**Kick-off: teen-size soccer humanoid robot**

University teams want to compete at robot soccer without spending a year on mechanics. We will build them a walking humanoid to order, two a year, each for one customer. It is a premium product. Cost matters less than playing again after a fault.

**Play**
- Stands 900 to 1,200 mm tall and weighs no more than 7.2 kg.
- Walks at 0.15 m/s or better on indoor carpet, turns, and stands on one foot.
- Kicks a 168 mm ball forward and sideways.
- Bows at least 50° forward.
- For the demonstration events, each hand grips flat things and carries 0.3 kg, also at arm's length.
- Plays a ten-minute half on one charge.

**Equipment from the customer**
- Fanless computer, 148 x 104 x 27 mm, 370 g, 12 V, 18 W, with four M3 holes at 138 x 54 mm on one large face.
- USB camera, 44 x 24 x 34 mm without its lens, 62 g with it, with four M2.5 holes at 14 x 12 mm in its foot.
- Chargers for 18.5 V lithium packs, so that is our supply voltage.

**Handling**
- It will fall. A backward fall must not land on the computer.
- A handler walking behind must be able to cut all drive power with one push.
- Batteries are charged outside the robot and changed without tools.
- A team must be able to replace a failed joint beside the pitch with hand tools.

**Means**
We have a small workshop with a lathe, a mill, desktop printers, and benches for assembly and electronics. Job shops nearby do machining, casting, sheet work, welding, moulding, industrial printing, finishing and circuit boards. Nothing here justifies tooling that needs volume to pay.

**Design reasoning**

**What one leg has to hold**

Standing on one foot sizes this robot. My early mass tally is about 8.25 kg, already over the limit, so I size the joints on that and not on the hoped-for 7.2 kg. With the hips 112 mm apart, the stance hip holds up the trunk at 56 mm and the free leg at 112 mm: (5.15 kg x 0.056 m + 1.55 kg x 0.112 m) x 9.81 = 4.5 N m about the roll axis. Walking asks little speed. A 75 mm step twice a second swings the leg, 489 mm from hip pitch to floor, by about 9° in half a second. Torque matters, and speed hardly does.

I could build my own gear units with belts, but for two robots a year that means designing motors, drivers and sensors into every joint. Bought bus servos contain all of that. There are three useful sizes at 18.5 V, with stall torques of 10.4, 6.3 and 2.7 N m. I assume that a servo bears a fifth of stall for good. The middle size in the hip would work at 72 % of stall, the large one at 44 %. So the legs and waist get sixteen large servos, the arms ten middle ones and the neck two small ones. That makes 28 axes and 3.86 kg of servos.

**Seven axes in a leg**

Hip roll and yaw cross in one point, with pitch 59 mm below. At the ankle, pitch lies 38 mm above roll. That spacing follows from the servo's screw rows, and it lets one cradle bracket serve hip and ankle, eight times in all.

One knee axis would save 154 g a leg. But a deep squat would then fold the thigh onto the shank about a single pivot. Two axes 54 mm apart, each bending up to 80°, keep the limbs apart, and thigh and shank can both be plain channels that grip a servo by its horn and idler.

The roll axes worry me more. Ankle pitch at stall loads the roll axis as a couple. On the horn alone, the servo's output shaft would take all 10.4 N m in bending. I put a second bearing in front, an 8 x 16 x 5 ball bearing in a turned aluminium housing, 53.7 mm from the horn face. The couple becomes 10.4 / 0.0537 = 194 N at each end. The same bearing sits behind the pelvis ear at the hip.

The tread is about 204 x 105 mm. Its inner edge is 38 mm from the ankle, so the body's weight has to shift only 18 mm from the middle to come over one foot. A fence on the foot's inner edge, 125 mm long, takes sideways kicks.

**Sheet that slides over a servo**

The brackets come in 33 shapes. Milled from solid, each would want its own fixture for two to sixteen pieces a year. Printed nylon is easy to order, but a thigh cheek 1.52 mm thick sees 10.4 N m / 193 mm³ = 54 MPa at stall, more than nylon's strength of about 48 MPa, and nylon is some forty times less stiff than aluminium. Laser-cut, folded aluminium needs no tooling and carries that load at 1.52 mm, as 5052-H32 yields at about 190 MPa.

Tight folds, at an inside radius of one thickness, are 5052-H32, because 6061-T6 cracks there. Flat pieces and those bent only at 4 to 10 mm radius are 6061-T6. Channels are 0.15 mm a side wider than the servo, so they slide on and the screws spring them shut. Slots in the foot upright's base and in the pelvis take up the scatter of the bends along the roll axes.

**A chest with one free bay**

The chest is 160 x 114 x 101 mm. The shoulder servos leave only 79 mm between them, so the 148 mm computer cannot lie there. Behind them is one bay across the full width, deep enough for the computer or the batteries but not both. The batteries get it, because they are heavier (0.89 kg against 0.37) and must not be dented. The computer goes on the outside of the back, inside a folded guard that stands 42 mm behind it and carries two foam bumpers on its outer face.

One large pack would have to pass 142 A if everything stalled, and a 60 A connector will not bear that. So there are three 2,700 mAh packs: one for each leg (49 A at stall) and one for trunk, arms, neck and computer (44 A). They share a ground but are never joined at the positive side. They stand in a nylon case printed from powder, with three smooth rooms and no metal inside. A folded metal box would put edges and screw ends next to lithium cells. The packs come out downward after two thumb screws.

A mushroom button on the guard's shelf opens all three rails. The computer's supply branches off ahead of it and stays on.

With the drives dead nothing holds the robot up, so a strap of 20 mm nylon webbing is screwed to both sides of the guard, with two M3 screws a side. It reaches 240 mm for the handler's hand, and the button stays free between its two halves. Hanging still, the robot loads each screw with 8.27 x 9.81 / 4 = 20 N.

**Waist and arms**

The waist pitch servo sits in a box of two folded spine plates under the chest floor. It has the least reserve. I estimate 7.9 N m in a full 60° bow with both arms out, still to be tested. Loaded hands add about 0.6 kg x 9.81 x 0.57 m = 3.4 N m, which is beyond its 10.4 N m. A second servo beside it would cure that, at 154 g more on a robot that is already too heavy. For now the controller sets a limit: no more than 30° of bow while it carries, at 7.7 N m. To go further, the controller first lets the arms hang, with the load 0.12 m ahead of the waist: 7.9 - 2 x 0.9 + 0.6 x 9.81 x 0.12 = 6.8 N m.

An arm stretched forward needs 0.9 N m for its servos and 1.3 N m for the load. That is well under the 6.3 N m stall but above the 1.3 N m I count on for good.

The forearm is bolted on two horn holes round, 90°. The elbow then uses -55° to +86° of its servo's ±150°. Bolted straight, it would need up to 176°.

Each hand is a fixed fork and a moving thumb. The fork is 3.04 mm thick. If its 28 mm wide root took the whole grip stall, it would bear 6.3 N m / 43 mm³ = 146 MPa of about 190. At 2.28 mm it would yield.

**Wires, building, repair**

Leads run from servo to servo in loose loops outside the joints. A short tail at each servo means that its plug carries that servo's current only. Every limb's harness unplugs under the chest, outside it.

I start with the pelvis, its front bearings and the waist yaw servo. Each leg is built from the foot up to its hip roll servo and goes in from behind, then the hip tie closes the pelvis. Waist fork, chest frame, back with computer, guard with strap, lid with head, and shield follow. The arms come last, then the packs. Below the hip, a leg comes off with sixteen screws and one plug. Some frames hide the screws in the horn behind them, so there the servo must come out first.

**Against the brief**

- Height: met, 1,013 mm.
- Mass: missed. Servos, packs and computer alone are 5.1 kg, and I estimate 8.27 kg in all, 0.02 kg of it for the strap. It must lose 1.07 kg and whatever the springs, regulators and other parts called for below add: single knees save 0.31 kg and cost the deep squat, and lighter brackets for the rest have to be worked out.
- Walking, turning, one-foot stance and kicks: to be tested. The stance hip works above its lasting torque, so without the spring called for below, play comes only in short spells, which misses the brief.
- Bow: the range is met, 60°; whether the servo holds it with empty hands, or with loaded ones hanging, is to be tested, and then only briefly, as it bears just 2.1 N m for good. With loaded hands and arms out it is missed, at 30°: the waist needs the second servo, unless the buyer, still to be asked, agrees to the limit.
- 0.3 kg a hand: met for short spells at arm's length, as servos and load take 2.2 N m of the shoulder's 6.3, which leaves room for the brackets. How long it bears that is to be tested. The jaws are bare and hold flat things, not thin rods.
- Ten minutes: missed at the hips, to be tested for the packs. At a fifth of stall current a leg draws 9.8 A, and 2.7 Ah lasts 16 minutes. But half the time at 44 % of stall heats a hip roll servo like a steady 44 % / √2 = 31 %, above its 20 %. It needs a spring to share the load, still to be sized. As the free leg works against it, that leaves 44 % / 2 = 22 % at best, and only with the mass down to 7.2 kg does it come to 22 % x 7.2 / 8.25 = 19 %. As the 20 % is my own guess, a ten-minute walk must still show that the servo bears it.
- 18.5 V supply: missed. The packs suit the chargers, but when full they give 21 V, which is 2.5 V above the servos' rating. That can burn a servo out, so each rail needs a regulator to 18.5 V after all; its mass, its room in the chest and its heat at 49 A have to be worked out.
- Computer and camera: both fit their given holes. The 12 V converter is planned for 24 W against the computer's 18 W, but isn't in the model yet.
- Backward fall: from upright, the guard lands first; other postures have to be worked out, and its strength is to be tested. In a forward fall the arms must catch the robot, for the lens stands 4 mm ahead of the chest. With the drives cut they can't, so the lens needs a guard of its own, which is still to be drawn.
- Power cut: met with one push. There are no brakes, so the robot folds up and the handler must hold it by the guard's strap, which he keeps in hand. The strap has still to be tested with the robot dropping into it. The model below lacks the springs, the regulators, the 12 V converter, the lens's guard and the saving in mass. These, the strap's test, and the second waist servo or the buyer's consent to the limit hold up its release.
- Battery change without tools: met, with two thumb screws and three plugs pulled by hand. The packs are then charged outside.
- Joint replacement: hex keys and a nut spanner suffice; the time is to be tested.
- Cost: not costed.

One more weak spot remains. Hip yaw, waist yaw, neck pan, shoulder pitch and arm twist hang on their horns alone, so a hard fall loads those output bearings directly. In play, too, hip pitch can bend the hip yaw shaft with its full 10.4 N m. Before release, these joints need a second bearing, or proof that their own bear such loads.

design.py (build123d, millimetres) builds the pieces and their assembly, and ends with product, the parts list, where each made piece names the folder of its shop programs. Its other words: bodies: what moves as one, the first standing still; joins: how the copies of a body hold; joints: a tree, each at 0 in the pose drawn; loose: taken away before the rest moves; cables: drawn only; order: each copy with the way it comes from, and how far; show: about six seconds of the product at work; yearly: how many are made in a year; spec: the ratings, loads, sizes and flows of such a product; drives: what moves each axis; tools: tool points with their payload; balances: it walks, flies, swims or balances. Part 1 of 3:

FILE: design.py
"""Teen-size soccer humanoid: 28 bus servos in a skeleton of folded aluminium.

Limbs are laid out with the robot upright: origin midway between the hip roll axes,
+x to its left, +y to its back, +z up."""
import math
from collections import defaultdict, namedtuple
from contextlib import contextmanager
from itertools import combinations

from build123d import *


# ---- Sheet and holes. 5052 is bent at an inside radius of one thickness, 6061-T6 at WIDE_BEND.
THIN = 1.52  # leg channels, hip tie, chest, forearms, neck
THICK = 1.9  # leg frames, pelvis, spine, guard, shoulder yokes, upper arms
STOUT = 2.28  # thumbs, hip plates
HEAVY = 3.04  # fixed jaws, waist fork
WIDE_BEND = {THIN: 4, THICK: 5, STOUT: 6, HEAVY: 8}
SET_SLOT = 4.8  # length of the M3 slots that take up the bends' scatter along a roll axis
FOLD_PLAY = 0.15  # a side, between a folded channel and the servo that it slides over; its screws spring it shut
CLEAR = {2: 2.2, 2.5: 2.7, 3: 3.2}  # clearance hole by thread
PITCH = {2: 0.4, 2.5: 0.45, 3: 0.5, 4: 0.7}
LAP_HOLE = 3.6  # for M3 screws between two folded pieces
CLINCH_HOLE = 4.2  # self-clinching nuts and standoffs, M2.5 and M3
HUB_HOLE = 8  # over each horn's centre screw
CORNER = 2
THROUGH = 250  # length of a cut that passes a whole piece

# ---- Servos. The output axis is z, the horn lies on +z and the tail points to -y.
# ledge, cover, face: heights of mounting flange, raised cover and horn above the mid plane
Servo = namedtuple("Servo", "name half nose tail ledge cover face horn circle screw row holes end")
LARGE = Servo("Large", 20.1, 13, 52.1, 19.5, 23, 27.5, 28, 22, 2.5, 17.3, (3, -19, -41), 11)  # Dynamixel EX-106+
MEDIUM = Servo("Medium", 20.1, 13, 48.1, 17, 20.5, 25, 28, 22, 2.5, 17.3, (3, -19, -41), 11)  # Dynamixel RX-64
SMALL = Servo("Small", 17.8, 11.5, 39.1, 14.5, 17.75, 21.5, 22, 16, 2, 15, (2, -15, -32), 8.5)  # Dynamixel RX-28
HORN_HOLES = 8
END_INSET = 2.8  # end holes from the tail
COVER_INSET = 6  # raised cover from the tail
COVER_PLAY = 0.4  # between a bracket and horn or cover
BAND = 6.5  # thickness of the flange bands
TAPPED = 6.3
BOSS = 1.5  # thrust washer seat and idler seat
HORN_GAP = 0.3
INDEX_D = 1.2  # dimple on the horn, which points to the nose at mid travel
FIN_PITCH, FIN_L, FINS = 3.5, 9, 7  # two rows of cooling ribs on the large servo's tail
SHAFT_D, SHAFT_DEPTH = 8, 8
HUB_D, HUB_CAP_D, HUB_CAP, HUB_SINK = 10, 12, 1.5, 3.2  # idler hub
PLUG = (9, 4.9, 12.4)  # Molex 5264 housing, four pins at 2.5
SOCKET_DEPTH = 6
PLUG_GRIP = 0.04
NOTCH_W, NOTCH_PLAY = 14, 3  # way for a plug through a frame

# ---- Frames that clasp a servo's side. gap: room for screw heads under the web.
FRAME_GAP, FRAME_SPAN = 5, (-33, 14)
CRADLE_GAP, CRADLE_SPAN = 3, (-26, 14)
SPARE_HOLES = (-4.3, -11.7)  # in each flange, between its screws
ELBOW_GAP = 9
ELBOW_CLOCK = 2 * 360 / HORN_HOLES  # the forearm is bolted two holes round from the horn's dimple, so that its range lies about mid travel
WRIST_SPAN = (-47, -13)
WRIST_NUTS = [(y, z) for y in (-20, -37) for z in (-12, 12)]
FOOT_FRAME_NUTS = [(y, z) for y in (-17, 6) for z in (-10, 10)]
SPACER = 4.8  # on the hip yaw and arm twist horns

# ---- Front bearing of the roll axes: ball bearing 688
BEARING_BORE, BEARING_D, BEARING_W, BEARING_INNER_D = 8, 16, 5, 10.6
HOUSING_W, HOUSING_LIP_D = 5.7, 14
RING_W, RING_D, RING_BORE = 1.2, 10.4, 8.2
PIN_HEAD_D, PIN_HEAD, PIN_PRESS, PIN_PLAY, PIN_SHORT, PIN_THREAD = 12, 2.5, 0.06, 0.01, 0.5, 4
PIN_L = THICK + RING_W + BEARING_W - PIN_SHORT
CAP_T, CAP_BORE = 1.5, 4.2  # the cap covers the inner ring, and the pin ends PIN_SHORT below it
LEAD_IN = 0.4
CRADLE_FACE = LARGE.half + CRADLE_GAP + THICK
EAR_FACE = CRADLE_FACE + RING_W + BEARING_W  # inner face of pelvis ear and foot upright
ROLL_SERVO_Y = CRADLE_FACE + LARGE.face

# ---- Legs
HIP_X = 56
FRAME_FACE = LARGE.half + FRAME_GAP + THICK
HIP_DROP = LARGE.face + SPACER + FRAME_FACE
THIGH, SHANK = 193, 162
KNEE = 2 * FRAME_FACE
ANKLE_DROP = -LARGE.holes[2] - LARGE.holes[0]
LEG_FRONT, THIGH_BACK, SHANK_BACK, LEG_END_R, LEG_BACK_R = 32, 18, 24, 16, 15
WEB_TOP, WEB_BOTTOM, BACK_END = 29, 32, 38  # from the pivots

# ---- Feet, drawn as the right one: -x is its outer side
TREAD_T, SOLE_T = 8, 4
TRUSS_Z = TREAD_T + THIN + SOLE_T
ANKLE_Z = TRUSS_Z + THICK + FRAME_FACE
Plan = namedtuple("Plan", "outer inner heel toe corner")
TRUSS = Plan(-62, 24, 68, -88, 14)
SOLE = Plan(-70, 31, 73, -97, 18)
BASE = Plan(-67, 42, 103, -110, 14)
TOE_SWEEP = 12  # the toe edge falls back so far at the outer corner
HEEL_R = 5
TREAD_INSET = 4
FENCE_SPAN, FENCE_H = (-70, 55), 19
TRUSS_WINDOWS = [[(-53, 58), (-53, -4), (-24, 46)], [(-53, -14), (-53, -68), (-19, -68)], [(-41, -16), (-26, -16), (-18, -54)],
                 [(-43, -6), (-24, 26), (-24, -6)], [(-15, 24), (-15, -24), (15, 24)], [(-7, -26), (16, -26), (16, 12)]]
BASE_WINDOWS = [(-16, -50, 54, 88), (-19, 45, 62, 82)]  # centre and size
SOLE_SCREWS = [(-57, 63), (-57, -9), (-50, -73), (19, -76), (19, -31), (19, 63)]
UPRIGHT_R, UPRIGHT_TOE = 15, -71
UPRIGHT_SCREWS = [(x, y) for x in (-8, 8) for y in (-46, -64)]
NUT_ROOM = 7.5

# ---- Pelvis and waist
PELVIS_TOP, PELVIS_FRONT_HALF, PELVIS_BACK_HALF = 58.5, 51, 80
EAR_R, EAR_ROOT, ARCH_TOP, ARCH_HALF = 16, 17, 7, 25
PELVIS_BACK = ROLL_SERVO_Y - LARGE.ledge
PELVIS_VENTS = [[(-13, 48), (-9, 48), (-5, 43), (-12, 42), (-14, 35), (-12, 24), (-17, 23), (-20, 17), (-25, 17)], [(-9, 38), (-3, 38), (4, 18), (-2, 18)]]
PELVIS_SLOTS, PELVIS_SLOT = [(19, z) for z in (20, 26.5, 33)], (14, 3)
HIP_PLATE_HALF, HIP_PLATE_FOOT, HIP_TAB_EDGE = 24, -10, 20.3
HIP_TAB_SCREWS = [(-13, 25), (13, 25)]
TIE_Y = ROLL_SERVO_Y + LARGE.ledge
TIE_HALF, TIE_EAR, TIE_SHOULDER, TIE_TAB_HALF, TIE_TAB_END = 78, 24, 46, 22, 37
TIE_WINDOW, TIE_HOLE = (-24, 24, 2, 38), 3  # its holes are wide, to meet three servos
WAIST_HORN_Z = PELVIS_TOP - THICK - LARGE.ledge + LARGE.face
WAIST_Y, WAIST_Z, WAIST_FORK_R, WAIST_FORK_HALF = -20, 104.5, 15, 18
SPINE_HALF, SPINE_TAB, SPINE_WINDOW = 27, 17, (32, 46)
SPINE_BOX, SPINE_LIP, SPINE_WEB_FOOT = 33, 15, 23  # half depth of the box, and its cross webs
SPINE_LAP_SCREWS, SPINE_HOLES, SPINE_HOLE = [(11, 32), (11, 84)], [(-3, 46), (-3, 70)], 14
SPINE_SCREWS = [(31, -17), (31, 17)]
SPINE_Y = WAIST_Y - LARGE.holes[1]

# ---- Chest: origin in the middle of the lid's top face
CHEST_Y, CHEST_TOP = 17, 303
CHEST_HALF, CHEST_DEPTH, CHEST_H = 80, 114, 101
WALL_X = CHEST_HALF - THIN
PANEL_Y = CHEST_DEPTH / 2
WALL_HALF = PANEL_Y - 2 * THIN - 0.5
FLANGE, PANEL_NUT, WALL_FLANGE, FLANGE_NUT = 14, 9.5, 11.5, 7  # the panels' and the walls' flanges: width, and their screws from the fold
FLANGE_SCREWS = [(x * (WALL_X - FLANGE_NUT), y) for x in (-1, 1) for y in (-40, 40)]
FLOOR_SCREWS = [(x * (WALL_X - FLANGE_NUT), y) for x in (-1, 1) for y in (-40, 10)]
LEAD_NOTCH = (20, 34)  # in the walls' lower flanges, where the light leads are laid in
SIDE_SCREWS = (-16, -86)
PANEL_TOP = -2
SHIELD_TIP = -182
SHIELD_NOTCH = (30, 20, -14)  # half widths at top and bottom, depth
SHIELD_SLOTS = [(-24, -31, 54, 47), (-39, -46, 61, 56), (-53, -58, 68, 64)]  # top, bottom, inner end at each
SLOT_END = 74
SHIELD_VENTS = [[(-4, -38), (4, -38), (22, -88), (13, -88), (10, -79), (1, -79), (5, -65), (1, -50), (-8, -50)], [(-11, -57), (-3, -57), (-14, -88), (-22, -88)]]
LID_TONGUE = 3
BACK_WINDOW = (-58, 58, -92, -12)
SHOULDER_DROP = 34
FLOOR_TOP = THIN - CHEST_H

# ---- Inside and behind the chest
PACK = (42, 31, 104)  # lithium polymer, five cells, 2700 mAh; the three stand side by side, leads downward
PACK_VOLTS, FULL_VOLTS = 18.5, 21
PACK_Y, PACK_TOP, PACK_PLAY, PACK_LEAD_Y = 37.8, -24, 0.3, 7
BALANCE_SOCKET = (17.4, 5.8, 7)  # JST XH, six pins
PAD_T, PAD_SQUEEZE, LEAD_SLOT = 4, 1, 9
CASE_WALL = 1.2
CASE_ROOM = (PACK[0] + 2 * PACK_PLAY, PACK[1] + 2 * PACK_PLAY)  # one for each pack
PACK_X = [k * (CASE_ROOM[0] + CASE_WALL) for k in (-1, 0, 1)]
CASE_X, CASE_Y = PACK_X[-1] + CASE_ROOM[0] / 2 + CASE_WALL, CASE_ROOM[1] / 2 + CASE_WALL
CASE_ROOF, CASE_MOUTH = PACK_TOP + PAD_T - PAD_SQUEEZE, PACK_TOP - PACK[2] - PAD_T + PAD_SQUEEZE
CASE_SCREWS, CASE_BOSS = [(31, -35), (31, -68)], 9  # y and z, in each wall
INSERT_D, INSERT_L, INSERT_HOLE = 4, 4, 7  # heat-set, M3
DOOR_X, DOOR_LUG, TONGUE_W, TONGUE_L, KEEPER = 22, 5, 14, 4, 4  # the door's two tongues lie in keepers, and two thumb screws hold its back
DOOR_SCREWS = [(x, CASE_Y + DOOR_LUG) for x in (-DOOR_X, DOOR_X)]
THUMB_SCREW = (12, 7.5, 6, 2.5, 6)  # DIN 464 M3: head, height, collar, knurl, shank
FLOOR_SPAN, FLOOR_RIM, FLOOR_RIM_HALF = (-54.5, 20.2), 12, 64
BOARD_T = 1.6
POWER_BOARD, POWER_Y = (134, 68), -17  # it lies over the floor
POWER_SCREWS = [(side * x, y) for side in (-1, 1) for x, y in ((62.5, -20), (62.5, 20), (15, 0))]
STANDOFF = 8
SOCKET_X, SOCKET_WINDOW = 48, (19, 52)  # the heavy sockets hang through two windows in the floor, and are plugged from outside
PACK_SOCKETS = {"right": (-SOCKET_X, 20), "trunk": (SOCKET_X, -20), "left": (SOCKET_X, 20)}
LIMB_SOCKETS = {"right arm": (-SOCKET_X, -20), "waist": (-SOCKET_X, -9), "right hip": (-SOCKET_X, 0), "right leg": (-SOCKET_X, 9),
                "left arm": (SOCKET_X, -9), "left hip": (SOCKET_X, 0), "left leg": (SOCKET_X, 9)}
LOOM_SOCKETS = {"right shoulder": (0, -1), "left shoulder": (0, 9.5), "neck": (0, 20)}
# Each branch's pack, its fuse, and what its servos draw when all stall, in A. Shoulders and neck share one fuse.
BRANCHES = {"right hip": ("right", 20, 21), "right leg": ("right", 30, 28), "left hip": ("left", 20, 21), "left leg": ("left", 30, 28),
            "right arm": ("trunk", 15, 10.4), "left arm": ("trunk", 15, 10.4), "waist": ("trunk", 15, 14),
            "right shoulder": ("trunk", 10, 2.6), "left shoulder": ("trunk", 10, 2.6), "neck": ("trunk", 10, 3.8)}
SIGNAL_SOCKETS = {"console": (-48, -29.5), "supply": (-17, -29.5), "bus": (2, 29.5)}
SIGNAL_PINS = {"console": 6, "supply": 2, "bus": 3, "signal": 4}  # no two plugs on the power board are alike unless their pins are
CONSOLE_WIRES = {"stop in": 1, "stop out": 2, "switch in": 4, "switch out": 5}  # their pins
XH_PITCH = 2.5
CONNECTORS = {"Pack connector": (16, 8.2, 24), "Limb connector": (15, 6, 20), "Loom connector": (15.8, 8.5, 16.5)}  # mated XT60, XT30(2+2) and JST VH
CONNECTORS |= {f"{name.title()} connector": (pins * XH_PITCH + 2.4, 5.8, 9.8) for name, pins in SIGNAL_PINS.items()}  # JST XH
SIGNAL_PLUG = CONNECTORS["Signal connector"]
PACK_PINS, LOOM_PINS = (2, 7.2, 4.5), (4, 3.96, 1.7)  # count, pitch and hole of XT60 and JST VH
LIMB_PINS = [(-4.5, 0, 1.8), (0.5, 0, 1.8), (5.5, 1, 0.9), (5.5, -1, 0.9)]  # XT30(2+2): supply, ground and the data pair; place and hole
GROMMET_HOLE, GROMMET_BORE, GROMMET_D, GROMMET_LIP = 14, 11.5, 17, 1.5
LID_GROMMET = (0, 36)
COMPUTER, COMPUTER_TOP = (148, 27, 104), -4  # 3.5 inch single-board computer in its case
COMPUTER_SCREWS = [(x, z) for x in (-69, 69) for z in (-24, -78)]
USB, USB_DEPTH = (12, 4.5), 9  # USB type A
JACK_D, JACK_PLUG = 5.5, (10, 18)  # barrel jack 5.5 x 2.1, and the grip of its plug
TOP_PORT, JACK_X, BOTTOM_PORTS = 14, -64, {"radio": -48, "panel": 40, "adapter": 62}
GUARD_Y, GUARD_HALF, GUARD_KNEE, GUARD_BAND = 126, 54, 80, (-92, -50)  # a bow round the computer: fender, grab bar and console
GUARD_WINDOW, GUARD_NICK = (28, 22), (58, -36, -70)
SHELF_TOP, SHELF_HALF, SHELF_EDGE, SHELF_Y = -45, 49, 90, 106
BUMPER, BUMPER_X = (18, 38, 8), 42
STOP_HOLE, STOP_HEAD, STOP_H, STOP_BODY = 16.2, 30, 21, 18  # 16 mm mushroom button, IEC 60947-5-5
SWITCH_X, SWITCH_HOLE = -37, (19, 12.7)
STRAP_W, STRAP_T, STRAP_L, STRAP_END, STRAP_R = 20, 1.5, 240, 12, 60  # length and end from the middle of its screws
STRAP_AT = (69, -71)  # y and z on the guard's sides; from there it is drawn at 45 degrees, as it is held
STRAP_SCREWS = [(STRAP_AT[0] + k, STRAP_AT[1] + k) for k in (-3.5, 3.5)]
STRAP_WASHER = (3.2, 9, 0.8)  # ISO 7093 M3
PANEL_BOARD, PANEL_AT = (58, 34), (0, sum(GUARD_BAND) / 2)
PANEL_SCREWS = [(x, y) for x in (-25, 25) for y in (-13, 13)]
PANEL_BUTTONS, PANEL_LAMPS = [(x, -9) for x in (-13, 0, 13)], [(x, 11) for x in (-13, 0, 13)]
BUTTON_HOLE, LAMP_HOLE = 5, 3.5
PANEL_SOCKETS = {"computer": (-24, 0), "inertial": (24, 0)}
INERTIAL_BOARD, INERTIAL_AT = (41, 28), (-41, -36)
INERTIAL_SCREWS = [(x, y) for x in (-11, 16) for y in (-10, 10)]

# ---- Neck and head
NECK_Y, NECK_SEAT, NECK_SEAT_RIM = -10, 3.42, 3
NECK_HORN_Z = NECK_SEAT + SMALL.ledge + SMALL.face
NECK_FORK, NECK_FORK_R = 36.5, 11
CAMERA_GAP, CAMERA_FRAME_HALF = 6, 14
CAMERA, CAMERA_FOOT = (44, 24, 34), 4.5
CAMERA_SCREWS = [(x, y) for x in (-7, 7) for y in (-6, 6)]
LENS_D, LENS_L, MOUNT_D, MOUNT_L = 28, 17, 31, 5  # CS mount

# ---- Arms
SHOULDER_FACE = WALL_X - THIN - MEDIUM.ledge + MEDIUM.face
ARM_X, ARM_DROP, YOKE_R, YOKE_HALF = 132, 28, 15.5, 17
UPPER_ARM = 187
TWIST_DROP = UPPER_ARM - (MEDIUM.half + ELBOW_GAP + THIN) - SPACER - MEDIUM.face  # roll axis to the twist servo's mid plane
ARM_PLATE_TOP, ARM_RIB, ARM_RIB_END, ARM_TAB_HALF = -14, 9, 8, 23
ARM_SLOTS, ARM_SLOT_H = [(-56, 18), (-66, 28), (-76, 26), (-86, 20), (-96, 14)], 5  # height, width
ARM_HOLES = [(x, z) for x in (-15.5, 15.5) for z in range(-51, -102, -10)]
GRIP_BACK, GRIP_DOWN = 80, 115  # elbow axis to grip axis, with the hand pointing down
FOREARM_R, FOREARM_TAB, FOREARM_END = 16, 19, (34, 67)
FOREARM_FRONT = [(10, -17), (25, -23), (34, -34), (33, -53), (40, -57), (34, -78)]
FOREARM_BACK = [(64, -45), (56, -40), (61, -24), (58, -14), (49, -5), (21, 6)]
FOREARM_WINDOWS = [[(46, -75), (60, -50), (53, -48)], [(38, -45), (46, -48), (51, -27)], [(33, -20), (39, -29), (48, -15)]]
FOREARM_HOLES, PALM_HOLE = [(41, -65), (59, -74), (22, -9)], (0, 8)
PALM_HALF, PALM_NECK_HALF, PALM_L = 49, 21, 64  # the trussed plate of both jaws, from its neck
PALM_WINDOW = [(40, 57), (11, 57), (20, 22)]
PALM_CHEVRON = [(4, 55), (11, 23), (5, 23), (0, 42)]
FORK_GAP, FORK_NECK, FORK_JOG, FORK_RAMP, FORK_BEND_R = 3.7, 27, 45, 15, 4
FINGER_W, FINGER_L, FINGER_ROOT = 26, 33, 7
FINGER_HOLES = [(0, 21), (-5, 9), (5, 9)]
THUMB_BACK, THUMB_LUG, THUMB_LUG_R, THUMB_NICK, THUMB_NECK = 26, (4, 35), 14, 12, 40
THUMB_BEND, THUMB_BEND_R, THUMB_SHOULDER, THUMB_ROOT_W, THUMB_L = 22, 10, 8, 36, 42
THUMB_CURL, THUMB_W, THUMB_TIP = 15, 24, 27
THUMB_SHUT = 28  # degrees by which the thumb leans to the fork when the hand is shut

BALL_D, BALL_WALL, BALL_AT = 168, 2, (49, -243)
SEAM_W, SEAM_DEPTH, BALL_LIE = 1.6, 0.6, (12, 8, 20)

RANGES = {"waist yaw": (-30, 30), "waist pitch": (-20, 60), "neck pan": (-90, 90), "neck tilt": (-30, 75),
          "hip roll": (-20, 45), "hip yaw": (-45, 45), "hip pitch": (-30, 100), "upper knee": (0, 80), "lower knee": (-10, 80),
          "ankle pitch": (-60, 60), "ankle roll": (-30, 30),
          "shoulder pitch": (-140, 140), "shoulder roll": (0, 120), "arm twist": (-90, 90), "elbow": (0, 141), "grip": (0, 120)}  # the elbow ends before the hand meets its shoulder
TRUNK_POSE = {"waist yaw": -3, "waist pitch": 16, "neck pan": 31, "neck tilt": 40}
LIMB_POSE = {"hip roll": (-16, 16), "hip yaw": (3, 8), "hip pitch": (10, 26), "upper knee": (30, 53), "lower knee": (-8, -3),
             "ankle pitch": (13, 25), "ankle roll": (1, -1),
             "shoulder pitch": (5, 4), "shoulder roll": (64, 19), "arm twist": (-14, 7), "elbow": (21, 141), "grip": (0, 0)}


# ================================================================ sketch helpers

ON_BASE = (Align.CENTER, Align.CENTER, Align.MIN)
UNDER = (Align.CENTER, Align.CENTER, Align.MAX)
FLIP = Rot(0, 180, 0)


def strip(t, *points, radius=None):
    """Section of a folded strip: one face runs through the points, and the metal lies to its right."""
    radius = radius or t
    face = [Vector(p) for p in points]
    ways = [(b - a).normalized() for a, b in zip(face, face[1:])]
    rights = [Vector(w.Y, -w.X) for w in ways]
    back = [p + (m + n) * (t / (1 + m.dot(n))) for p, m, n in zip(face, rights[:1] + rights, rights + rights[-1:])]
    with BuildSketch() as section:
        Polygon(*face, *reversed(back), align=None)
        for k in range(1, len(face) - 1):
            inside, outside = (face[k], back[k]) if ways[k - 1].cross(ways[k]).Z > 0 else (back[k], face[k])
            fillet(section.vertices().sort_by_distance(inside)[0], radius)
            fillet(section.vertices().sort_by_distance(outside)[0], radius + t)
    return section.sketch


def outline(*corners, radius=0):
    """A polygon with rounded corners. A corner's third number is its own radius."""
    with BuildSketch() as shape:
        Polygon(*[c[:2] for c in corners], align=None)
        for x, y, *own in corners:
            if r := own[0] if own else radius:
                fillet(shape.vertices().sort_by_distance((x, y, 0))[0], r)
    return shape.sketch


def belt(*wheels):
    """The outline of a belt drawn tight round circles (x, y, radius) and sharp corners (x, y)."""
    centres = [Vector(w[:2]) for w in wheels]
    turns = [(b - a).cross(c - b).Z for a, b, c in zip(centres[-1:] + centres, centres, centres[1:] + centres[:1])]
    radii = [math.copysign(w[2], turn) if len(w) > 2 else 0 for w, turn in zip(wheels, turns)]
    runs = []
    for a, b, ra, rb in zip(centres, centres[1:] + centres[:1], radii, radii[1:] + radii[:1]):
        out = (b - a).normalized().rotate(Axis.Z, -90 - math.degrees(math.asin((rb - ra) / (b - a).length)))
        runs.append((a + out * ra, b + out * rb))
    with BuildSketch() as shape:
        with BuildLine():
            for (start, end), (onward, _) in zip(runs, runs[1:] + runs[:1]):
                Line(start, end)
                if (onward - end).length > 1e-6:
                    TangentArc(end, onward, tangent=end - start)
        make_face()
    return shape.sketch


def both_sides(*corners):
    """The corners of a right half, followed by their mirror images."""
    return [*corners, *[(-x, *rest) for x, *rest in reversed(corners) if x]]


def bend(wall, width, angle, radius, t):
    """Adds a bend toward +z along the x axis of a wall's underside, and gives the plane of the wall beyond it."""
    hinge = Axis(wall.from_local_coords((0, 0, t + radius if angle > 0 else -radius)), wall.x_dir * math.copysign(1, angle))
    revolve(wall.location * Pos(0, 0, t / 2) * Rot(90, 0, 0) * Face.make_rect(width, t), hinge, abs(angle))
    return Plane(Pos(hinge.position) * Location((0, 0, 0), hinge.direction, abs(angle)) * Pos(-hinge.position) * wall.location)


def beyond(wall, length, x=0):
    """The plane of a wall, moved along it."""
    return Plane(wall.location * Pos(x, length))


def horn_spots(servo):
    return [(servo.circle / 2 * math.cos(a), servo.circle / 2 * math.sin(a)) for a in (math.tau * k / HORN_HOLES for k in range(HORN_HOLES))]


def side_spots(servo, which=(0, 1, 2), rows=(-1, 1)):
    return [(x * servo.row, servo.holes[k]) for x in rows for k in which]


def end_spots(servo):
    return [(x * servo.end, END_INSET - servo.tail) for x in (-1, 1)]


def clear_of(servo):
    """Half the width that a bracket leaves free for horn and cover."""
    return servo.horn / 2 + COVER_PLAY


def holes(plane, spots, d, depth=THROUGH):
    """Holes square to a plane: right through, or so deep."""
    with Locations(plane), Locations(*spots):
        Hole(d / 2, depth)


def set_slots(spots):
    """M3 slots along y."""
    with BuildSketch() as slots, Locations(*spots):
        SlotOverall(SET_SLOT, CLEAR[3], rotation=90)
    return slots.sketch


def horn_holes(plane, servo, *centres, hub=HUB_HOLE):
    """The horn's screw circle and centre hole, round each centre."""
    holes(plane, [(u + x, v + y) for u, v in centres for x, y in horn_spots(servo)], CLEAR[servo.screw])
    holes(plane, centres, hub)


def trim(plane, sketch):
    extrude(plane * sketch, THROUGH, both=True, mode=Mode.INTERSECT)


def pierce(plane, sketch, depth=THROUGH):
    extrude(plane * sketch, depth, both=True, mode=Mode.SUBTRACT)


def box(x0, x1, y0, y1, radius=0):
    return outline((x0, y0), (x1, y0), (x1, y1), (x0, y1), radius=radius)


def servo_window(servo):
    """The opening for horn and raised cover in a plate that lies on a servo's ledges."""
    r, end = clear_of(servo), COVER_INSET - servo.tail - COVER_PLAY
    return outline((r, end, 1), (r, r, r - 0.5), (-r, r, r - 0.5), (-r, end, 1))


# ================================================================ frames on the servos

def side_frame(servo, t, gap, span, rows):
    """A channel over the servo's +x side, in the servo's coordinates; its flanges lie on the ledges."""
    edge, web, flange = clear_of(servo), servo.half + gap, servo.ledge + FOLD_PLAY
    with BuildPart() as frame:
        extrude(Plane.XZ * strip(t, (edge, -flange), (web, -flange), (web, flange), (edge, flange)), THROUGH, both=True)
        trim(Plane.XY, outline((edge, span[0], CORNER), (web + t, span[0]), (web + t, span[1]), (edge, span[1], CORNER)))
        holes(Plane.XY, side_spots(servo, rows, (1,)), CLEAR[servo.screw])
        holes(Plane.XY, [(servo.row, y + servo.holes[rows[0]] - servo.holes[0]) for y in SPARE_HOLES], CLEAR[2])
    return frame.part


def plug_notch(start, end):
    return box(*sorted((start, end)), -NOTCH_W / 2, NOTCH_W / 2, 1)


def make_leg_frame():
    with BuildPart() as frame:
        add(side_frame(LARGE, THICK, FRAME_GAP, FRAME_SPAN, (0, 1)))
        horn_holes(Plane.YZ, LARGE, (0, 0))
    return frame.part


def make_foot_frame():
    with BuildPart() as frame:
        add(side_frame(LARGE, THICK, FRAME_GAP, FRAME_SPAN, (0, 1)))
        holes(Plane.YZ, FOOT_FRAME_NUTS, CLINCH_HOLE)
    return frame.part


def make_cradle():
    """One lies before and one behind the hip yaw servo and the ankle pitch servo; its centre hole is the roll axis."""
    with BuildPart() as cradle:
        add(side_frame(LARGE, THICK, CRADLE_GAP, CRADLE_SPAN, (0, 1)))
        horn_holes(Plane.YZ, LARGE, (0, 0), hub=BEARING_BORE)
        pierce(Plane.YZ, plug_notch(LARGE.holes[1] + NOTCH_PLAY, CRADLE_SPAN[0] - CORNER))
    return cradle.part


def make_elbow_frame():
    with BuildPart() as frame:
        add(side_frame(MEDIUM, THIN, ELBOW_GAP, FRAME_SPAN, (0, 1)))
        horn_holes(Plane.YZ, MEDIUM, (0, 0))
    return frame.part


def make_wrist_frame():
    with BuildPart() as frame:
        add(side_frame(MEDIUM, THIN, FRAME_GAP, WRIST_SPAN, (1, 2)))
        holes(Plane.YZ, WRIST_NUTS, CLINCH_HOLE)
        pierce(Plane.YZ, plug_notch(MEDIUM.holes[1] - NOTCH_PLAY, WRIST_SPAN[1] + CORNER))
    return frame.part


def horn_fork(servo, t, half, lean, rise, r):
    """A fork that stands on one horn (z = 0) and takes the next servo between its cheeks, lean along y and rise up."""
    cheek = servo.face + FOLD_PLAY
    with BuildPart() as fork:
        extrude(Plane.XZ * strip(t, (-cheek, rise + r), (-cheek, t), (cheek, t), (cheek, rise + r), radius=WIDE_BEND[t]), THROUGH, both=True)
        knee = t + WIDE_BEND[t] + 1
        trim(Plane.YZ, belt((-half, 0), (half, 0), (half, knee), (lean, rise, r), (-half, knee)))
        horn_holes(Plane.YZ, servo, (lean, rise))
        horn_holes(Plane.XY, servo, (0, 0))
    return fork.part


def make_waist_fork():
    return horn_fork(LARGE, HEAVY, WAIST_FORK_HALF, WAIST_Y, WAIST_Z - WAIST_HORN_Z, WAIST_FORK_R)


def make_neck_fork():
    return horn_fork(SMALL, THIN, NECK_FORK_R + 1, 0, NECK_FORK, NECK_FORK_R)


def make_shoulder_yoke():
    return horn_fork(MEDIUM, THICK, YOKE_HALF, -ARM_DROP, ARM_X - SHOULDER_FACE, YOKE_R)


# ================================================================ turned pieces

def make_horn_spacer():
    with BuildPart() as spacer:
        Cylinder(LARGE.horn / 2, SPACER, align=(Align.CENTER, Align.CENTER, Align.MIN))
        chamfer(spacer.edges().filter_by(GeomType.CIRCLE), LEAD_IN)
        horn_holes(Plane.XY, LARGE, (0, 0))
    return spacer.part


def make_bearing_housing():
    """z = 0 lies against the ear; the lip and the ear hold the outer ring between them."""
    r, seat, lip = LARGE.horn / 2, BEARING_D / 2, HOUSING_LIP_D / 2
    with BuildPart() as housing:
        with BuildSketch(Plane.XZ):
            Polygon((seat + LEAD_IN, 0), (r - LEAD_IN, 0), (r, LEAD_IN), (r, HOUSING_W), (lip, HOUSING_W), (lip, BEARING_W), (seat, BEARING_W), (seat, LEAD_IN), align=None)
        revolve(axis=Axis.Z)
        holes(Plane.XY, horn_spots(LARGE), LARGE.screw)
    return housing.part


def make_pivot_pin():
    """z = 0 under its head. It is pressed into the cradle."""
    press, journal = (BEARING_BORE + PIN_PRESS) / 2, (BEARING_BORE - PIN_PLAY) / 2
    with BuildPart() as pin:
        with BuildSketch(Plane.XZ):
            Polygon((0, -PIN_HEAD), (PIN_HEAD_D / 2, -PIN_HEAD), (PIN_HEAD_D / 2, 0), (press, 0), (press, THICK), (journal, THICK),
                    (journal, PIN_L - LEAD_IN), (journal - LEAD_IN, PIN_L), (0, PIN_L), align=None)
        revolve(axis=Axis.Z)
        Hole(PIN_THREAD / 2)
    return pin.part


def make_pivot_ring():
    with BuildPart() as ring:
        Cylinder(RING_D / 2, RING_W, align=(Align.CENTER, Align.CENTER, Align.MIN))
        Hole(RING_BORE / 2)
    return ring.part


def make_pivot_cap():
    with BuildPart() as cap:
        Cylinder(RING_D / 2, CAP_T, align=(Align.CENTER, Align.CENTER, Align.MIN))
        Hole(CAP_BORE / 2)
    return cap.part


# ================================================================ legs and feet

def leg_channel(length, depth):
    """Origin on the upper pivot."""
    web, fold, back = THIN - LEG_FRONT, 2 * THIN - LEG_FRONT + 0.5, depth - LEG_BACK_R
    top, bottom, cheek = -WEB_TOP, WEB_BOTTOM - length, LARGE.face + FOLD_PLAY
    with BuildPart() as channel:
        extrude(strip(THIN, (-cheek, depth + 1), (-cheek, web), (cheek, web), (cheek, depth + 1)), THROUGH, both=True)
        trim(Plane.YZ, belt((-LEG_FRONT, bottom), (fold, bottom), (0, -length, LEG_END_R), (back, BACK_END - length, LEG_BACK_R),
                            (back, -BACK_END, LEG_BACK_R), (0, 0, LEG_END_R), (fold, top), (-LEG_FRONT, top)))
        horn_holes(Plane.YZ, LARGE, (0, 0), (0, -length))
    return channel.part


def make_thigh():
    return leg_channel(THIGH, THIGH_BACK)


def make_shank():
    return leg_channel(SHANK, SHANK_BACK)


def footprint(plan, inset=0):
    outer, inner, heel, toe = plan.outer + inset, plan.inner - inset, plan.heel - inset, plan.toe + inset
    return outline((outer, heel, HEEL_R), (outer, toe + TOE_SWEEP, plan.corner), ((outer + inner) / 2, toe, 120), (inner, toe + 2, plan.corner), (inner, heel, HEEL_R))


FOOT_FRAME_SCREWS = [(y, ROLL_SERVO_Y + z) for y, z in FOOT_FRAME_NUTS]


def make_foot_truss():
    with BuildPart() as truss:
        extrude(footprint(TRUSS), THICK, dir=(0, 0, 1))
        for window in TRUSS_WINDOWS:
            pierce(Plane.XY, outline(*window, radius=1))
        holes(Plane.XY, SOLE_SCREWS + FOOT_FRAME_SCREWS, CLEAR[3])
        holes(Plane.XY, UPRIGHT_SCREWS, CLINCH_HOLE)
    return truss.part


def make_sole():
    with BuildPart() as sole:
        extrude(footprint(SOLE), SOLE_T, dir=(0, 0, 1))
        holes(Plane.XY, SOLE_SCREWS, CLEAR[3])
        holes(Plane.XY, UPRIGHT_SCREWS + FOOT_FRAME_SCREWS, NUT_ROOM)
    return sole.part


def make_right_foot_plate():
    """The plate under the sole, with the fence on its inner edge for side kicks."""
    edge = BASE.inner - 2 * THIN - 1
    with BuildPart() as plate:
        extrude(footprint(BASE._replace(inner=edge)), THIN, dir=(0, 0, 1))
        with BuildPart():
            extrude(Plane.XZ * strip(THIN, (edge - 1, THIN), (BASE.inner - THIN, THIN), (BASE.inner - THIN, FENCE_H)), THROUGH, both=True)
            trim(Plane.YZ, outline((FENCE_SPAN[0], 0), (FENCE_SPAN[1], 0), (FENCE_SPAN[1], FENCE_H, CORNER), (FENCE_SPAN[0], FENCE_H, CORNER)))
        for x, y, w, h in BASE_WINDOWS:
            pierce(Plane.XY, box(x - w / 2, x + w / 2, y - h / 2, y + h / 2, 8))
        holes(Plane.XY, SOLE_SCREWS, CLINCH_HOLE)
    return plate.part


def make_left_foot_plate():
    with BuildPart() as plate:
        add(make_right_foot_plate())
        mirror(about=Plane.YZ, mode=Mode.REPLACE)
    return plate.part


def make_tread():
    with BuildPart() as tread:
        extrude(footprint(BASE._replace(outer=BASE.outer - TREAD_INSET), TREAD_INSET), TREAD_T, dir=(0, 0, 1))
        holes(Plane.XY, SOLE_SCREWS, NUT_ROOM)
    return tread.part


def make_foot_upright():
    """Origin on the truss, under the ankle."""
    with BuildPart() as upright:
        extrude(Plane.YZ * strip(THICK, (UPRIGHT_TOE, THICK), (-EAR_FACE - THICK, THICK), (-EAR_FACE - THICK, FRAME_FACE + UPRIGHT_R)), THROUGH, both=True)
        trim(Plane.XZ, belt((-UPRIGHT_R, 0), (UPRIGHT_R, 0), (0, FRAME_FACE, UPRIGHT_R)))
        trim(Plane.XY, box(-UPRIGHT_R, UPRIGHT_R, UPRIGHT_TOE, 0, 2 * CORNER))
        horn_holes(Plane.XZ, LARGE, (0, FRAME_FACE), hub=HOUSING_LIP_D)
        pierce(Plane.XY, set_slots(UPRIGHT_SCREWS))
    return upright.part


# ================================================================ pelvis and waist

def make_pelvis():
    """Top and front; the ears carry the front bearings of the hips."""
    top, fold = PELVIS_TOP - THICK, WIDE_BEND[THICK] + 1 - EAR_FACE
    with BuildPart() as pelvis:
        extrude(Plane.YZ * strip(THICK, (PELVIS_BACK, top), (-EAR_FACE, top), (-EAR_FACE, -EAR_R - 1), radius=WIDE_BEND[THICK]), PELVIS_BACK_HALF, both=True)
        with BuildPart(mode=Mode.INTERSECT):
            extrude(Plane.XZ.offset(-fold) * belt(*both_sides((ARCH_HALF, ARCH_TOP), (HIP_X - EAR_R - 2, -1), (HIP_X, 0, EAR_R), (PELVIS_FRONT_HALF, EAR_ROOT), (PELVIS_FRONT_HALF, PELVIS_TOP))), THROUGH, dir=(0, -1, 0))
            extrude(outline(*both_sides((PELVIS_FRONT_HALF, fold), (PELVIS_BACK_HALF, PELVIS_BACK - 10, 4), (PELVIS_BACK_HALF, PELVIS_BACK, CORNER))), PELVIS_TOP, dir=(0, 0, 1))
        pierce(Plane.XY.rotated((0, 0, 180)), servo_window(LARGE))
        holes(Plane.XY, [(x, -y) for x, y in side_spots(LARGE, (0, 1))], CLEAR[2.5])
        pierce(Plane.XY, set_slots([(side * HIP_X + x, y) for side in (-1, 1) for x, y in HIP_TAB_SCREWS]))
        horn_holes(Plane.XZ, LARGE, (-HIP_X, 0), (HIP_X, 0), hub=HOUSING_LIP_D)
        for vent in PELVIS_VENTS:
            pierce(Plane.XZ, outline(*vent, radius=0.5))
        with BuildSketch(Plane.XZ), Locations(*PELVIS_SLOTS):
            RectangleRounded(*PELVIS_SLOT, 0.5)
        extrude(amount=THROUGH, mode=Mode.SUBTRACT)
    return pelvis.part


def make_hip_plate():
    """The back of the pelvis at one hip; the roll servo bolts to it from behind. Origin on the roll axis."""
    face, under = PELVIS_BACK - STOUT, PELVIS_TOP - THICK - STOUT
    with BuildPart() as plate:
        extrude(Plane.YZ * strip(STOUT, (face, HIP_PLATE_FOOT), (face, under), (HIP_TAB_EDGE, under)), HIP_PLATE_HALF, both=True)
        fillet(plate.edges().filter_by(Axis.Y).group_by(Axis.Z)[0], CORNER)
        pierce(Plane.XZ.rotated((0, 180, 0)), servo_window(LARGE))
        holes(Plane.XZ, [(x, -y) for x, y in side_spots(LARGE)], CLEAR[2.5])
        holes(Plane.XY, HIP_TAB_SCREWS, CLINCH_HOLE)
    return plate.part


TIE_SCREWS = [(side * (HIP_X + x), -y) for side in (-1, 1) for x, y in side_spots(LARGE, (0, 1)) + side_spots(LARGE, (2,), (-1,))]
TIE_TAB_SCREWS = side_spots(LARGE, (2,)) + end_spots(LARGE)


def make_hip_tie():
    """Closes the pelvis from behind: it joins the backs of both roll servos to the tail of the waist servo.."""
    under, inner = PELVIS_TOP - THICK, HIP_X - clear_of(LARGE)
    with BuildPart() as tie:
        extrude(Plane.YZ * strip(THIN, (TIE_Y, TIE_SHOULDER), (TIE_Y, under), (TIE_TAB_END, under)), TIE_TAB_HALF, both=True)
        fillet(tie.edges().filter_by(Axis.Z).group_by(Axis.Y)[0], CORNER)
        with BuildSketch(Plane.XZ.offset(-TIE_Y)):
            add(outline(*both_sides((TIE_HALF, HIP_PLATE_FOOT, CORNER), (TIE_HALF, TIE_EAR, CORNER), (HIP_X + clear_of(LARGE), TIE_EAR, 1), (HIP_X + clear_of(LARGE), clear_of(LARGE), 1),
                                    (inner, clear_of(LARGE), 1), (inner, TIE_SHOULDER, CORNER), (TIE_TAB_HALF, TIE_SHOULDER + 4))))
            add(box(*TIE_WINDOW, 8), mode=Mode.SUBTRACT)
        extrude(amount=-THIN)
        pierce(Plane.XY.rotated((0, 0, 180)), servo_window(LARGE))
        holes(Plane.XZ, [(-HIP_X, 0), (HIP_X, 0)], HUB_D + 1)
        holes(Plane.XZ, TIE_SCREWS, TIE_HOLE)
        holes(Plane.XY, [(x, -y) for x, y in TIE_TAB_SCREWS], TIE_HOLE)
    return tie.part


SPINE_TOP = CHEST_TOP - CHEST_H - WAIST_Z


def make_spine_plate():
    """Two stand on the waist pitch servo and carry the chest floor. The web of each is screwed to the lip of the other, which makes a box.
    Origin on the servo's mid plane, at its middle holes."""
    foot, tip, web, lip = clear_of(LARGE), LARGE.ledge + SPINE_TAB, SPINE_BOX - THICK, 2 * THICK - SPINE_BOX
    section = strip(THICK, (LARGE.ledge - SPINE_LIP, lip), (LARGE.ledge, lip), (LARGE.ledge, web), (THICK - LARGE.ledge, web))
    with BuildPart() as plate:
        extrude(Plane.XY.offset(SPINE_WEB_FOOT) * section, SPINE_TOP - 2 * THICK - 1 - SPINE_WEB_FOOT, dir=(0, 0, 1))
        with BuildPart() as leaf:
            extrude(Plane.XZ * strip(THICK, (LARGE.ledge, foot), (LARGE.ledge, SPINE_TOP), (tip, SPINE_TOP)), SPINE_HALF, both=True)
            fillet(leaf.edges().filter_by(Axis.X).group_by(Axis.Z)[0] + leaf.edges().filter_by(Axis.Z).group_by(Axis.X)[-1], CORNER)
        with BuildSketch(Plane.YZ), Locations((0, (foot + SPINE_TOP) / 2)):
            RectangleRounded(*SPINE_WINDOW, 8)
        extrude(amount=tip, mode=Mode.SUBTRACT)
        holes(Plane.YZ, [(y - LARGE.holes[1], LARGE.row) for y in LARGE.holes], CLEAR[2.5])
        holes(Plane.XY, SPINE_SCREWS, CLEAR[3])
        holes(Plane.XZ.offset(-lip), SPINE_LAP_SCREWS, CLINCH_HOLE, 2 * THICK)
        holes(Plane.XZ.offset(-web), [(-x, z) for x, z in SPINE_LAP_SCREWS], LAP_HOLE, 2 * THICK)
        holes(Plane.XZ.offset(-web), [(-x, z) for x, z in SPINE_HOLES], SPINE_HOLE, 2 * THICK)
    return plate.part


# ================================================================ chest

WALL_NUTS = [(y * (PANEL_Y - PANEL_NUT), z) for y in (-1, 1) for z in SIDE_SCREWS]
FLOOR_SPINE_NUTS = [(side * x, y + SPINE_Y - CHEST_Y) for side in (-1, 1) for x, y in SPINE_SCREWS]
NECK_SCREWS = [(x, NECK_Y - CHEST_Y - y) for x, y in side_spots(SMALL, (0, 2))]
POWER_POSTS = [(x, POWER_Y + y) for x, y in POWER_SCREWS]


def make_chest_wall():
    """Drawn as the left one; turned round, it is the right one. The shoulder servo bolts to its inner face."""
    face, edge, top, bottom = WALL_X - THIN, WALL_X - WALL_FLANGE, -2 * THIN, FLOOR_TOP + THIN
    shoulder = Plane.YZ.shift_origin((0, 0, -SHOULDER_DROP))
    with BuildPart() as wall:
        extrude(Plane.XZ * strip(THIN, (edge, bottom), (face, bottom), (face, top), (edge, top)), WALL_HALF, both=True)
        fillet(wall.edges().filter_by(Axis.Z).group_by(Axis.X)[0], CORNER)
        pierce(shoulder, servo_window(MEDIUM))
        holes(shoulder, side_spots(MEDIUM), CLEAR[2.5])
        holes(Plane.YZ, WALL_NUTS, CLINCH_HOLE)
        holes(Plane.YZ, [(side * y, z) for side in (-1, 1) for y, z in CASE_SCREWS], LAP_HOLE)
        holes(Plane.XY.offset(top), [spot for spot in FLANGE_SCREWS if spot[0] > 0], CLINCH_HOLE, 2 * THIN)
        holes(Plane.XY.offset(bottom), [(abs(x), y * math.copysign(1, x)) for x, y in FLOOR_SCREWS], CLINCH_HOLE, 2 * THIN)
        for side in (-1, 1):
            pierce(Plane.XY.offset(bottom), box(edge - CORNER, face - THIN - 0.5, *sorted(side * y for y in LEAD_NOTCH), CORNER), 2 * THIN)
    return wall.part


def chest_panel(*tail):
    """A front or back, drawn as the front, with flanges that lap over the walls; tail is its outline below the floor."""
    face, edge, fold = THIN - PANEL_Y, FLANGE + 1 - PANEL_Y, WALL_X - THIN - 1
    with BuildPart() as panel:
        extrude(Plane.XY.offset(PANEL_TOP) * strip(THIN, (-WALL_X, edge), (-WALL_X, face), (WALL_X, face), (WALL_X, edge)), CHEST_H + PANEL_TOP, dir=(0, 0, -1))
        fillet(panel.edges().filter_by(Axis.X).group_by(Axis.Y)[-1], CORNER)
        if tail:
            extrude(Plane.XZ.offset(-face) * outline(*both_sides(*tail, (fold, -CHEST_H))), THIN, dir=(0, -1, 0))
        holes(Plane.YZ, [spot for spot in WALL_NUTS if spot[0] < 0], CLEAR[3])
    return panel.part


def make_shield():
    wide, narrow, depth = SHIELD_NOTCH
    with BuildPart() as shield:
        add(chest_panel((0, SHIELD_TIP, CORNER)))
        pierce(Plane.XZ, outline(*both_sides((narrow, depth, 1), (wide, PANEL_TOP), (wide, 0))))
        for side in (-1, 1):
            for top, bottom, top_end, bottom_end in SHIELD_SLOTS:
                pierce(Plane.XZ, outline((side * SLOT_END, top), (side * top_end, top), (side * bottom_end, bottom), (side * SLOT_END, bottom), radius=0.5))
        for vent in SHIELD_VENTS:
            pierce(Plane.XZ, outline(*vent, radius=0.5))
    return shield.part


def on_panel(spots):
    """Places on the button board, as x and z of the chest. The board's parts face backward."""
    return [(PANEL_AT[0] - x, PANEL_AT[1] + y) for x, y in spots]


def make_back():
    """Carries the computer."""
    with BuildPart() as back:
        add(chest_panel(), rotation=(0, 0, 180))
        holes(Plane.XZ, COMPUTER_SCREWS, CLEAR[3])
        pierce(Plane.XZ, box(*BACK_WINDOW, 8))
    return back.part


def make_guard():
    """Takes a backward fall in place of the computer, and is what a handler holds or tethers. The stop button stands on its shelf.."""
    (bottom, top), (deep, upper, lower), (w, h) = GUARD_BAND, GUARD_NICK, SWITCH_HOLE
    edge, ear, under = PANEL_Y - FLANGE - 1, SIDE_SCREWS[0] + 6, SHELF_TOP - THICK
    plan = [(CHEST_HALF, edge), (CHEST_HALF, GUARD_KNEE), (GUARD_HALF, GUARD_Y)]
    with BuildPart() as guard:
        extrude(strip(THICK, *both_sides(*plan)), THROUGH, both=True)
        trim(Plane.YZ, outline((edge, bottom, CORNER), (GUARD_Y + 2 * THICK, bottom), (GUARD_Y + 2 * THICK, top), (GUARD_KNEE - 4, top, CORNER), (PANEL_Y, ear, 4), (edge, ear, CORNER),
                               (edge, ear - 12, CORNER), (deep, upper, 6), (deep, lower, 6), (edge, bottom + 12, CORNER)))
        with BuildPart() as shelf:
            extrude(Plane.YZ * strip(THICK, (GUARD_Y, top - 1), (GUARD_Y, under), (SHELF_EDGE, under)), SHELF_HALF, both=True)
            fillet(shelf.edges().filter_by(Axis.Z).group_by(Axis.Y)[0], CORNER)
        for side in (-1, 1):
            knee, corner = (Vector(side * x, y, PANEL_AT[1]) for x, y in plan[1:])
            with BuildSketch(Plane((knee + corner) / 2, corner - knee, (corner - knee).cross(Vector(0, 0, 1)))):
                RectangleRounded(*GUARD_WINDOW, 6)
            extrude(amount=2 * THICK, both=True, mode=Mode.SUBTRACT)
        holes(Plane.YZ, [spot for spot in WALL_NUTS if spot[0] > 0], LAP_HOLE)
        holes(Plane.YZ, STRAP_SCREWS, CLINCH_HOLE)
        holes(Plane.XZ, on_panel(PANEL_SCREWS), CLINCH_HOLE)
        holes(Plane.XZ, on_panel(PANEL_BUTTONS), BUTTON_HOLE)
        holes(Plane.XZ, on_panel(PANEL_LAMPS), LAMP_HOLE)
        holes(Plane.XY, [(0, SHELF_Y)], STOP_HOLE)
        pierce(Plane.XY, box(SWITCH_X - h / 2, SWITCH_X + h / 2, SHELF_Y - w / 2, SHELF_Y + w / 2))
    return guard.part


def make_bumper():
    """Foam on the guard, either side of the buttons.."""
    with BuildPart() as bumper:
        with BuildSketch():
            RectangleRounded(*BUMPER[:2], 2 * CORNER)
        extrude(amount=BUMPER[2])
    return bumper.part


def make_strap():
    """A loop of webbing from both sides of the guard, by which the handler holds the robot when its drives are dead."""
    held, side = Plane(Pos(0, *STRAP_AT) * Rot(45, 0, 0)), CHEST_HALF + THICK
    with BuildPart() as strap:
        extrude(held * strip(STRAP_T, *both_sides((side, -STRAP_END), (side, STRAP_L)), radius=STRAP_R), STRAP_W / 2, both=True)
        holes(Plane.YZ, STRAP_SCREWS, CLEAR[3])
    return strap.part


INERTIAL_POSTS = [(INERTIAL_AT[0] + x, INERTIAL_AT[1] + y) for x, y in INERTIAL_SCREWS]

def make_lid():
    wide = SHIELD_NOTCH[0]
    with BuildPart() as lid:
        extrude(outline(*both_sides((wide - LID_TONGUE * 2, -PANEL_Y - LID_TONGUE), (wide, -PANEL_Y), (WALL_X, -PANEL_Y), (WALL_X, PANEL_Y)), radius=CORNER), THIN, dir=(0, 0, -1))
        holes(Plane.XY, FLANGE_SCREWS, CLEAR[3])
        holes(Plane.XY, NECK_SCREWS, CLEAR[2])
        holes(Plane.XY, INERTIAL_POSTS, CLINCH_HOLE)
        holes(Plane.XY, [LID_GROMMET], GROMMET_HOLE)
    return lid.part


def make_floor():
    """A tray whose two rims carry the chest from the spine to the walls. Origin on its top face.."""
    (front, back), (w, h) = FLOOR_SPAN, SOCKET_WINDOW
    with BuildPart() as floor:
        extrude(Plane.YZ * strip(THIN, (front + THIN, FLOOR_RIM), (front + THIN, 0), (back - THIN, 0), (back - THIN, FLOOR_RIM)), FLOOR_RIM_HALF, both=True)
        fillet(floor.edges().filter_by(Axis.Y).group_by(Axis.Z)[-1], CORNER)
        extrude(box(-WALL_X, WALL_X, front + 2 * THIN + 1, back - 2 * THIN - 1, CORNER), THIN, dir=(0, 0, -1))
        holes(Plane.XY, FLOOR_SCREWS, CLEAR[3])
        holes(Plane.XY, FLOOR_SPINE_NUTS + POWER_POSTS, CLINCH_HOLE)
        for x in (-SOCKET_X, SOCKET_X):
            pierce(Plane.XY, box(x - w / 2, x + w / 2, POWER_Y - h / 2, POWER_Y + h / 2, CORNER))
    return floor.part


def make_pack_case():
    """A smooth nylon box of three rooms, open below, with no metal inside it. Origin over its middle, level with the lid's top.."""
    keeper, boss = CASE_MOUTH - THIN - PACK_PLAY, WALL_X - THIN
    with BuildPart() as case:
        extrude(Plane.XY.offset(CASE_MOUTH) * box(-CASE_X, CASE_X, -CASE_Y, CASE_Y, CORNER + CASE_WALL), CASE_ROOF + CASE_WALL - CASE_MOUTH, dir=(0, 0, 1))
        with BuildSketch(Plane.YZ), Locations(*[(y - PACK_Y, z) for y, z in CASE_SCREWS]):
            Circle(CASE_BOSS / 2)
        extrude(amount=boss, both=True)
        for x, y in DOOR_SCREWS:
            extrude(Plane.XY.offset(CASE_MOUTH) * belt((x - DOOR_LUG - 2, CASE_Y - 1), (x + DOOR_LUG + 2, CASE_Y - 1), (x, y, DOOR_LUG)), INSERT_HOLE + CASE_WALL, dir=(0, 0, 1))
            with Locations((x, CASE_WALL - CASE_Y, keeper - KEEPER)):
                Box(TONGUE_W + 2 * KEEPER, TONGUE_L, 3 * KEEPER, align=(Align.CENTER, Align.MAX, Align.MIN))
            with Locations((x, -CASE_Y, keeper)):
                Box(TONGUE_W + 2 * PACK_PLAY, 2 * TONGUE_L, CASE_MOUTH - keeper, align=ON_BASE, mode=Mode.SUBTRACT)
        with BuildSketch(Plane.XY.offset(CASE_MOUTH)), Locations(*[(x, 0) for x in PACK_X]):
            RectangleRounded(*CASE_ROOM, CORNER)
        extrude(amount=CASE_ROOF - CASE_MOUTH, mode=Mode.SUBTRACT)
        holes(Plane.XY.offset(CASE_MOUTH), DOOR_SCREWS, INSERT_D, INSERT_HOLE)
        for side in (-1, 1):
            holes(Plane.YZ.offset(side * boss), [(y - PACK_Y, z) for y, z in CASE_SCREWS], INSERT_D, INSERT_HOLE)
    return case.part


def lead_slots(*xs):
    """Open to the front, so that the door slides in past the packs' leads."""
    with BuildSketch() as slots, Locations(*[(x, PACK_LEAD_Y - PACK[1] / 2) for x in xs]):
        SlotCenterToCenter(PACK[1], LEAD_SLOT, rotation=90)
    return slots.sketch


def make_pack_door():
    front = PACK_PLAY - CASE_ROOM[1] / 2
    tongue = [(DOOR_X - TONGUE_W / 2, front), (DOOR_X - TONGUE_W / 2, front - TONGUE_L - 1, CORNER), (DOOR_X + TONGUE_W / 2, front - TONGUE_L - 1, CORNER), (DOOR_X + TONGUE_W / 2, front)]
    with BuildPart() as door:
        extrude(outline(*both_sides(*tongue, (CASE_X, front, CORNER), (CASE_X, CASE_Y, CORNER), (DOOR_X + DOOR_LUG, CASE_Y + 2 * DOOR_LUG, DOOR_LUG))), THIN, dir=(0, 0, -1))
        pierce(Plane.XY, lead_slots(*PACK_X))
        holes(Plane.XY, DOOR_SCREWS, LAP_HOLE)
    return door.part


def make_pack_pad():
    """At each end of each pack: in the roof of the case, and on the door.."""
    with BuildPart() as pad:
        with BuildSketch():
            RectangleRounded(*PACK[:2], CORNER)
        extrude(amount=PAD_T)
        pierce(Plane.XY, lead_slots(0))
    return pad.part


def bare_board(size, screws):
    with BuildPart() as board:
        with BuildSketch():
            RectangleRounded(*size, CORNER)
        extrude(amount=BOARD_T)
        holes(Plane.XY, screws, CLEAR[3])
    return board.part


def make_power_board():
    """With the holes for the pins of its heavy sockets.."""
    with BuildPart() as board:
        add(bare_board(POWER_BOARD, POWER_SCREWS))
        for spots, (count, pitch, d) in ((PACK_SOCKETS, PACK_PINS), (LOOM_SOCKETS, LOOM_PINS)):
            with Locations(*spots.values()), GridLocations(pitch, 0, count, 1):
                Hole(d / 2)
        for u, _, d in LIMB_PINS[:2]:
            holes(Plane.XY, [(x + u * math.copysign(1, x), y) for x, y in LIMB_SOCKETS.values()], d)
    return board.part


def make_button_board():
    return bare_board(PANEL_BOARD, PANEL_SCREWS)


# ================================================================ neck and head

def make_neck_seat():
    """Lifts the pan servo's rear cover clear of the lid; in the servo's coordinates."""
    r = SMALL.half + NECK_SEAT_RIM
    with BuildPart() as seat:
        extrude(box(-r, r, -SMALL.tail, SMALL.nose, 2 * CORNER), NECK_SEAT, dir=(0, 0, 1))
        pierce(Plane.XY, box(-clear_of(SMALL), clear_of(SMALL), COVER_INSET - SMALL.tail - COVER_PLAY, HUB_D / 2 + 1, 1))
        holes(Plane.XY, side_spots(SMALL, (0, 2)), CLEAR[2])
    return seat.part


def make_camera_frame():
    """A channel over the tilt servo's tail, in the servo's coordinates."""
    edge, web, flange = COVER_INSET - SMALL.tail - COVER_PLAY, -SMALL.tail - CAMERA_GAP, SMALL.ledge + FOLD_PLAY
    with BuildPart() as frame:
        extrude(Plane.YZ * strip(THIN, (edge, flange), (web, flange), (web, -flange), (edge, -flange)), CAMERA_FRAME_HALF, both=True)
        fillet(frame.edges().filter_by(Axis.Z).group_by(Axis.Y)[-1], CORNER)
        holes(Plane.XY, end_spots(SMALL), CLEAR[2])
        holes(Plane.XZ, [(y, x) for x, y in CAMERA_SCREWS], CLEAR[2.5])
    return frame.part


# ================================================================ arms and hands

ARM_PLATE_FOOT = MEDIUM.ledge - TWIST_DROP


def upper_arm_plate(side, tab_end):
    """Lies on the roll servo's front (side -1) or back; its tab points backward over the twist servo. Origin on the roll axis."""
    rib, face, tab = MEDIUM.half + THICK, MEDIUM.ledge, ARM_PLATE_FOOT + THICK
    fold = -face if side < 0 else face + THICK
    ribs = strip(THICK, (-rib, ARM_RIB - THICK - face), (-rib, -face), (rib, -face), (rib, ARM_RIB - THICK - face))
    with BuildPart() as plate:
        extrude(Plane.XY.offset(ARM_PLATE_TOP) * Rot(0, 0, 90 + 90 * side) * ribs, ARM_PLATE_TOP - ARM_PLATE_FOOT - ARM_RIB_END, dir=(0, 0, -1))
        extrude(Plane.YZ * strip(THICK, (fold, ARM_PLATE_TOP), (fold, tab), (tab_end, tab)), MEDIUM.half, both=True)
        if side > 0:  # wider, for the window in it
            extrude(Plane.XY.offset(ARM_PLATE_FOOT) * box(-ARM_TAB_HALF, ARM_TAB_HALF, fold + THICK + 1, tab_end), THICK, dir=(0, 0, 1))
        fillet(plate.edges().filter_by(Axis.Z).filter_by_position(Axis.Z, ARM_PLATE_FOOT, tab).group_by(Axis.Y)[-1], CORNER)
        pierce(Plane.XZ, servo_window(MEDIUM))
        with BuildSketch(Plane.XZ):
            for z, width in ARM_SLOTS:
                with Locations((0, z)):
                    RectangleRounded(width, ARM_SLOT_H, 1)
        extrude(amount=THROUGH, both=True, mode=Mode.SUBTRACT)
        holes(Plane.XZ, side_spots(MEDIUM, (1, 2)), CLEAR[2.5])
        holes(Plane.XZ, ARM_HOLES, CLEAR[2])
    return plate.part


def make_upper_arm_front():
    with BuildPart() as plate:
        add(upper_arm_plate(-1, HUB_D))
        holes(Plane.XY.offset(ARM_PLATE_FOOT), [(x, -y) for x, y in side_spots(MEDIUM, (0,))], CLEAR[2.5], 2 * THICK)
        holes(Plane.XY, [(0, 0)], HUB_D + 1)
    return plate.part


def make_upper_arm_back():
    with BuildPart() as plate:
        add(upper_arm_plate(1, MEDIUM.tail))
        pierce(Plane.XY.offset(ARM_PLATE_FOOT).rotated((0, 0, 180)), servo_window(MEDIUM), MEDIUM.cover - MEDIUM.ledge + 1.5)
        holes(Plane.XY, [(x, -y) for x, y in side_spots(MEDIUM, (2,)) + end_spots(MEDIUM)], CLEAR[2.5])
    return plate.part


WRIST_Z = MEDIUM.half + FRAME_GAP + THIN - GRIP_DOWN
